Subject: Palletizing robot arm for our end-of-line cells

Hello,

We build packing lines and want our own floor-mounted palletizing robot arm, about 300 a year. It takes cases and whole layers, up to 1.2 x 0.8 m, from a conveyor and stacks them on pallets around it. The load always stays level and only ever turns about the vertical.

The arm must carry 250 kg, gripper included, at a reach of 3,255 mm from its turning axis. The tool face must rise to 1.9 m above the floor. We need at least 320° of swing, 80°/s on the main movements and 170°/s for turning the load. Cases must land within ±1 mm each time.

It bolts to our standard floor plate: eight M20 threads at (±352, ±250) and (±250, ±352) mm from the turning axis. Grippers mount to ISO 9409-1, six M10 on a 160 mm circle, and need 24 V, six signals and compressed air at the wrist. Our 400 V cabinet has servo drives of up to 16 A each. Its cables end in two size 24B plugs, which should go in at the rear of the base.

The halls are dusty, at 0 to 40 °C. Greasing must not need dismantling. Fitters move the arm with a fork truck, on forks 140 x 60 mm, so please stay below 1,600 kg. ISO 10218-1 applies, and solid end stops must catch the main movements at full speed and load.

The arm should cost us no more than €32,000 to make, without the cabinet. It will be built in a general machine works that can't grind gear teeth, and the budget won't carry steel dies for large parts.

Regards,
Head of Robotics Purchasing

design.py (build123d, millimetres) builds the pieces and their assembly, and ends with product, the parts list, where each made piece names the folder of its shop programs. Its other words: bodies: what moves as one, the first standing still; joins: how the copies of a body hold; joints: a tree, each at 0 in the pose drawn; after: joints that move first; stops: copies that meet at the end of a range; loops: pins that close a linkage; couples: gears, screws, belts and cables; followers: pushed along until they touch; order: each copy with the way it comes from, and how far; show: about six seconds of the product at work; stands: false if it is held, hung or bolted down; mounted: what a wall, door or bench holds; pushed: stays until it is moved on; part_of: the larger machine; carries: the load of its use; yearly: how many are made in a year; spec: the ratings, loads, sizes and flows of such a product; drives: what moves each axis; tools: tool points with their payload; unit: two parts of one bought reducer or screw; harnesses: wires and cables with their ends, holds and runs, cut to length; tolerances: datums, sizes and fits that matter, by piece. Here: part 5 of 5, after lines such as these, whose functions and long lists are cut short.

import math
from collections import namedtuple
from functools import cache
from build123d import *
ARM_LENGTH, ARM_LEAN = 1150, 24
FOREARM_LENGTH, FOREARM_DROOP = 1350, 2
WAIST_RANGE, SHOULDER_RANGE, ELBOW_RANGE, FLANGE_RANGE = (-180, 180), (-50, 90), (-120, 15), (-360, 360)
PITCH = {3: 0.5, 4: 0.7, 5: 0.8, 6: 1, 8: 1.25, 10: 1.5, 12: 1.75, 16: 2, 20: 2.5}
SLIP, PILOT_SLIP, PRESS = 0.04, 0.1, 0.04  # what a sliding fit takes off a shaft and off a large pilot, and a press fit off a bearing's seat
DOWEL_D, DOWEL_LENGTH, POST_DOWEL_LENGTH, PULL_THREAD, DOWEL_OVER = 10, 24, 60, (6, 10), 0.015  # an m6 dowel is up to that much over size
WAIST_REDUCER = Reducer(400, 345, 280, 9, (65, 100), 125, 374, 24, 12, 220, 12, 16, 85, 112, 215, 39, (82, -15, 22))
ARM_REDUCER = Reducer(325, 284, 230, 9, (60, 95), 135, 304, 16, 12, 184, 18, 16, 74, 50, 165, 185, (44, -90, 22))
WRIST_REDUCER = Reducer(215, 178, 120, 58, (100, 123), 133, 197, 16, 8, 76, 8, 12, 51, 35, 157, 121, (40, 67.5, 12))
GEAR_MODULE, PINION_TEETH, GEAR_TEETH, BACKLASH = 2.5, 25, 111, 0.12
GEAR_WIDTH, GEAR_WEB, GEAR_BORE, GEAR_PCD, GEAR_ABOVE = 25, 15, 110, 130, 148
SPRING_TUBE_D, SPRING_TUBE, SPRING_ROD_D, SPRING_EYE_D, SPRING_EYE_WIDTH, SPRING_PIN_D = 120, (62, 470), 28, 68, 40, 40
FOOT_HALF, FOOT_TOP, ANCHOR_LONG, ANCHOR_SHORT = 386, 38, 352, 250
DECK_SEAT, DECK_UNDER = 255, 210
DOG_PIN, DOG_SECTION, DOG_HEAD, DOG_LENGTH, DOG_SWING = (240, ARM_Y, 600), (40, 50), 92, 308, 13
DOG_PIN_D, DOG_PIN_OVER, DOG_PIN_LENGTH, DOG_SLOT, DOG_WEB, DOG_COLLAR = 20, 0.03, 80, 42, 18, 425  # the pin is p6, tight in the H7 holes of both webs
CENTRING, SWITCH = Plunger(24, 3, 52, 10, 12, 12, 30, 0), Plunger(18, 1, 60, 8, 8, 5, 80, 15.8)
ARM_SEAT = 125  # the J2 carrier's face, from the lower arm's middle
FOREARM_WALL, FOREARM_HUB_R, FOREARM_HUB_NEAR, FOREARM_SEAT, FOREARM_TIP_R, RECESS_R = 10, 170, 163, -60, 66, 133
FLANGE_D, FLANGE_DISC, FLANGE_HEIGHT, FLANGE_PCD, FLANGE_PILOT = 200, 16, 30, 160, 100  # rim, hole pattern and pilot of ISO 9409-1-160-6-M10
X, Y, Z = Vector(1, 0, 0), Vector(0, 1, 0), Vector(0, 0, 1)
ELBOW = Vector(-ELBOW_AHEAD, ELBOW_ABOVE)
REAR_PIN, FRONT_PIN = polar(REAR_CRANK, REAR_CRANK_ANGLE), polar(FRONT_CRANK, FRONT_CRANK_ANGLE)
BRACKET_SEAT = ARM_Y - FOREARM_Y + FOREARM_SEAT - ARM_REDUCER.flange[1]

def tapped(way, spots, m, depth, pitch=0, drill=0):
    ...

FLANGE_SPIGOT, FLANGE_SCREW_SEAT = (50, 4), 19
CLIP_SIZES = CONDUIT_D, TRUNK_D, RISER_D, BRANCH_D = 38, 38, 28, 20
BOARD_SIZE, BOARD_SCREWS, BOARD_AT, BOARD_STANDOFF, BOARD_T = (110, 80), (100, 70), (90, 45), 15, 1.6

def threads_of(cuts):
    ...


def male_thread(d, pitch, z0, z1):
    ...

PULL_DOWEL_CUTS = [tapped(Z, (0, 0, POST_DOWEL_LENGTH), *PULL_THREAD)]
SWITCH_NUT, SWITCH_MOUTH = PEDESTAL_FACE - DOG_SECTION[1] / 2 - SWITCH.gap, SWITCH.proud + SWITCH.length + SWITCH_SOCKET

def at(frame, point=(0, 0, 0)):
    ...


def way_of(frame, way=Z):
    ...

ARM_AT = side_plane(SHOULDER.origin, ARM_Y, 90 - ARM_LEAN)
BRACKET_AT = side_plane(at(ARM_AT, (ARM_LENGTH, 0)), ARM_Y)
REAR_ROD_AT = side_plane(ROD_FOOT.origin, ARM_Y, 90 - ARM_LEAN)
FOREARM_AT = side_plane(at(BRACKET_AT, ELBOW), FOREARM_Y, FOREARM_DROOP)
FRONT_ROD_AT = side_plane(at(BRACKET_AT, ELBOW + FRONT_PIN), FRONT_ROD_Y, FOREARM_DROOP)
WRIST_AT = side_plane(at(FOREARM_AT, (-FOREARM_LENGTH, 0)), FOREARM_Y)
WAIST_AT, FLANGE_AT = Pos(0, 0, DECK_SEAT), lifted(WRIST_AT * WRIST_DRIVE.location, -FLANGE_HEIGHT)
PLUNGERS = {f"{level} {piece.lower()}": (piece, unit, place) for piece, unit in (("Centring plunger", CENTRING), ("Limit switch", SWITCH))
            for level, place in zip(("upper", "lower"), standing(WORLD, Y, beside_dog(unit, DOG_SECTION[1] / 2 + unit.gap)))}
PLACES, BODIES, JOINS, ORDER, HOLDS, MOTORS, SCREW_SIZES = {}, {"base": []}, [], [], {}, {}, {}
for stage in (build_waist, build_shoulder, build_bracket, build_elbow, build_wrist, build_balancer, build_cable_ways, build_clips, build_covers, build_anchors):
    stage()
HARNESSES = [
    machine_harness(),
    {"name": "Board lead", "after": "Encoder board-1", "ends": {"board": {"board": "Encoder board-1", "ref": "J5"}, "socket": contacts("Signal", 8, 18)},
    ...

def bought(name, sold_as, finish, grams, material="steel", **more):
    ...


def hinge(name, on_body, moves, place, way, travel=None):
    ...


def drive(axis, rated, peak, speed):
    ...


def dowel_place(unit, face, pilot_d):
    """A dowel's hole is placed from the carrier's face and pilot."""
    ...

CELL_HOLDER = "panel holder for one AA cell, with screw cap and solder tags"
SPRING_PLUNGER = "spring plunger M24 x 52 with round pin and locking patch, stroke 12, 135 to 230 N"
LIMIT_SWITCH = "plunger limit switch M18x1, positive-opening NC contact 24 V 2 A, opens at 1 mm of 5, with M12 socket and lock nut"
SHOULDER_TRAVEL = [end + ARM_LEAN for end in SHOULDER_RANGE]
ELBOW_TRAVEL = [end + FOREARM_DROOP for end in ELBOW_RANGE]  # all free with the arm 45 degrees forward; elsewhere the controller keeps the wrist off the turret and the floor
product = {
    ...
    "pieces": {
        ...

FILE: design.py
        **bought("Grease union", "bulkhead union for 10 mm hose, M16x1.5, with blanking cap", "zinc steel", 70, threads=male_thread(16, 1.5, -22, 0)),
        **bought("Cell holder", CELL_HOLDER, "black plastic", 20, "PA6", threads=threads_of([tapped(Z, (0, 0, 3), 17, 10, 1)])),
        **bought("Cell holder cap", CELL_HOLDER, "black plastic", 6, "PA6", threads=male_thread(17, 1, -5, 3)),
        **bought("Backup cell", "primary cell ER14505, size AA, 3.6 V 2.6 Ah", "nickel", 18),
        **bought("Drain plug", "screw plug DIN908 M10x1, steel, hexagon socket 5", "zinc steel", 7, threads=male_thread(10, 1, -8, 0)),
        **bought("Limit switch", LIMIT_SWITCH, "nickel", 80, threads=male_thread(SWITCH.m, SWITCH.pitch, SWITCH.proud, SWITCH_NUT)),
        **bought("Limit switch pin", LIMIT_SWITCH, "ground steel", 8),
        **bought("Centring plunger", SPRING_PLUNGER, "blackened steel", 120, threads=male_thread(CENTRING.m, CENTRING.pitch, CENTRING.proud, CENTRING.proud + CENTRING.length)),
        **bought("Centring plunger pin", SPRING_PLUNGER, "ground steel", 12),
        **{f"Clip {d}": {"bought": f"cushioned cable clamp {d} mm, M6", "material": "steel", "finish": "zinc steel", "grams": d} for d in CLIP_SIZES},
        **bought("Power socket", "heavy-duty modular bulkhead connector size 24B, 12 poles of 690 V 40 A, 12 brake poles, earth bar and screen clamps", "grey paint", 260, "aluminium"),
        **bought("Signal socket", "heavy-duty bulkhead connector size 24B, 64 poles, 250 V 10 A", "grey paint", 240, "aluminium"),
        **bought("Tool socket", "panel socket M12 A, screened, 8 pins, 30 V 2 A, with dust cap and a pin header behind", "black plastic", 22, "brass", threads=male_thread(16, 1.5, -6, 0)),
        **bought("Air union", "push-in bulkhead Y union, one 8 mm hose to two of 6 mm, M16x1.5", "black plastic", 30, "brass", threads=male_thread(16, 1.5, -22, 0)),
        **bought("Bulkhead nut", "hex lock nut M16x1.5, 19 across flats, 2.8 high", "nickel", 3, "brass", threads=threads_of([tapped(-Z, (0, 0, 0), 16, 2.8, 1.5)])),
        **bought("Board standoff", f"brass board pillar M4, {BOARD_STANDOFF} long, tapped through", "brass", 4, "brass",
                 threads=threads_of([tapped(-Z, (0, 0, 0), 4, BOARD_STANDOFF)])),
        **{name: {"bought": size, "finish": "blackened steel"} for name, size in SCREW_SIZES.items()},  # class 12.9; all screws and nuts get thread locker
        **bought("Anchor bolt", "socket screw M20 into the floor plate", "blackened steel", 240, hosted=True, threads=male_thread(20, PITCH[20], -FOOT_TOP - 3, 0)),  # drawn down to the floor
        "Cover screw": {"bought": "ISO7380 M6x12"},
        "Stop screw": {"bought": "ISO7380 M8x20", "finish": "blackened steel"},
        "Cap screw": {"bought": "ISO10642 M12x35", "finish": "blackened steel"},
        **bought("Dowel", f"diamond locating pin {DOWEL_D} x {DOWEL_LENGTH}, hardened and ground, shank m6, head d9", "ground steel", 12),
        **bought("Post dowel", f"pull dowel ISO8735 A {DOWEL_D} m6 x {POST_DOWEL_LENGTH}, hardened, with inner thread and air flat", "ground steel", 27, threads=threads_of(PULL_DOWEL_CUTS)),
        **bought("Stop dog pin", f"parallel pin {DOG_PIN_D} p6 x {DOG_PIN_LENGTH}, ground", "ground steel", 196),
        "Earth screw": {"bought": "ISO4762 M6x10"},
        "Washer M20": {"bought": "ISO7089 M20"},

        "Lock nut M20": {"bought": "ISO7040 M20"},
        "Nut M6": {"bought": "ISO4032 M6"},
        "Earth nut": {"bought": "ISO4032 M6"},
        "Nut M4": {"bought": "ISO4032 M4"},
    },
    "bodies": BODIES,
    "joins": JOINS,
    "joints": [
        hinge("waist", "base", "turret", at(WAIST_AT), Z, WAIST_RANGE),
        hinge("stop dog", "turret", "stop dog", DOG_PIN, X, (-DOG_SWING, DOG_SWING)),
        *[{"name": body, "type": "slide", "on": "turret", "moves": body, "at": tuple(at(place, (0, 0, unit.proud))), "axis": tuple(Y), "range": [0, unit.stroke]}
          for body, (_, unit, place) in PLUNGERS.items()],
        hinge("shoulder", "turret", "lower arm", at(ARM_AT, (0, 0, ARM_SEAT)), -Y, SHOULDER_TRAVEL),
        hinge("bracket pivot", "lower arm", "elbow bracket", at(BRACKET_AT), Y),
        hinge("rear rod pivot", "turret", "rear rod", at(REAR_ROD_AT), -Y),
        {**hinge("elbow", "elbow bracket", "forearm", at(FOREARM_AT, (0, 0, FOREARM_SEAT)), Y, ELBOW_TRAVEL), "after": {"shoulder": ARM_LEAN + 45}},
        hinge("wrist pivot", "forearm", "wrist", at(WRIST_AT), -Y),
        hinge("front rod pivot", "elbow bracket", "front rod", at(FRONT_ROD_AT), Y),
        hinge("flange", "wrist", "flange", at(FLANGE_AT), Z, FLANGE_RANGE),
        hinge("balancer pivot", "lower arm", "balancer tube", at(PLACES["Balancer tube"][0]), Y),
        {"name": "balancer stroke", "type": "slide", "on": "balancer tube", "moves": "balancer rod", "at": tuple(at(PLACES["Balancer tube"][0], (SPRING_TUBE[1], 0))),
         "axis": tuple(way_of(PLACES["Balancer tube"][0], X)), "range": [-20, 140]},
        hinge("centre gear", "turret", "centre gear", at(WAIST_AT, (0, 0, GEAR_ABOVE)), Z),
        *[hinge(f"{axis} rotor", body, f"{axis} rotor", at(MOTORS[axis][1]), way_of(MOTORS[axis][1]))
          for axis, body in (("waist", "turret"), ("shoulder", "turret"), ("elbow", "forearm"), ("flange", "wrist"))],
    ],
    "followers": [{"joint": "stop dog", "between": ["Stop dog-1", "Base-1"], "pushed": True},
                  *[{"joint": body, "between": [*BODIES[body], "Stop dog-1"], "toward": -1} for body in PLUNGERS]],
    "stops": [{"joint": "stop dog", "at": side * DOG_SWING, "between": ["Stop dog-1", "Turret-1"]} for side in (1, -1)],
    "loops": [
        {"between": ["rear rod", "elbow bracket"], "at": tuple(at(BRACKET_AT, REAR_PIN)), "axis": tuple(Y)},
        {"between": ["front rod", "wrist"], "at": tuple(at(FRONT_ROD_AT, (-FOREARM_LENGTH, 0))), "axis": tuple(Y)},
        {"between": ["balancer rod", "turret"], "at": tuple(at(PLACES["Balancer rod"][0])), "axis": tuple(Y)},
    ],
    "couples": [
        {"follows": "centre gear", "drive": "waist", "ratio": -WAIST_REDUCER.ratio, "between": ["Waist reducer input-1", "Waist reducer carrier-1"], "unit": True},
        {"follows": "waist rotor", "drive": "centre gear", "ratio": -GEAR_TEETH / PINION_TEETH, "between": ["Waist pinion-1", "Centre gear-1"]},
        *[{"follows": f"{axis} rotor", "drive": axis, "ratio": unit.ratio, "unit": True,
           "between": [f"{axis.capitalize()} reducer input gear-1", f"{axis.capitalize()} reducer carrier-1"]}
          for axis, unit in (("shoulder", ARM_REDUCER), ("elbow", ARM_REDUCER), ("flange", WRIST_REDUCER))],
    ],
    # The reducers set the ratings; motor x ratio x 0.8 gives more. At full reach the balancer takes 4,900 of 7,600 N m off the shoulder.
    # The speeds are the most that each axis reaches; the controller sets the ramps by load and reach, within the peak torques.
    "drives": [drive("waist", 3140, 7840, 95), drive("shoulder", 4900, 12250, 90), drive("elbow", 4900, 12250, 95), drive("flange", 780, 1960, 190)],
    "tools": [{"on": "Tool flange-1", "at": tuple(at(FLANGE_AT)), "payload_kg": 250}],
    "carries": [{"on": ["Tool flange-1"], "newtons": 2450}],
    "tolerances": {
        "Base": dowel_place(WAIST_REDUCER, Z * DECK_SEAT, WAIST_REDUCER.hub_d),
        "Lower arm": dowel_place(ARM_REDUCER, Z * ARM_SEAT, ARM_REDUCER.hub_d),
        "Elbow bracket": dowel_place(ARM_REDUCER, ELBOW + Z * BRACKET_SEAT, ARM_REDUCER.hub_d),
        "Tool flange": dowel_place(WRIST_REDUCER, Z * FLANGE_HEIGHT, FLANGE_SPIGOT[0] - SLIP),
        "together": [["Turret", "Balancer post"]],
    },
    "harnesses": HARNESSES,
    "order": ORDER,
    "show": [
        {"move": {"shoulder": 62, "elbow": -58}, "seconds": 1.3},
        {"move": {"shoulder": 28, "elbow": -15}, "seconds": 0.9},
        {"move": {"waist": 90, "flange": -180}, "seconds": 1.8},
        {"move": {"shoulder": 80, "elbow": -45}, "seconds": 1},
        {"move": {"shoulder": 30, "elbow": -10}, "seconds": 0.9},
        {"move": {"waist": 0, "shoulder": 0, "elbow": 0, "flange": 0}, "seconds": 1.8},
    ],
    "stands": False,
    "mounted": ["Base-1"],
    "part_of": "palletizing cell, bolted to its floor plate",
    "spec": {"grams": 1350000, "volts": 400, "mates": [["Tool flange-1", f"PCD {FLANGE_PCD}"]]},
}
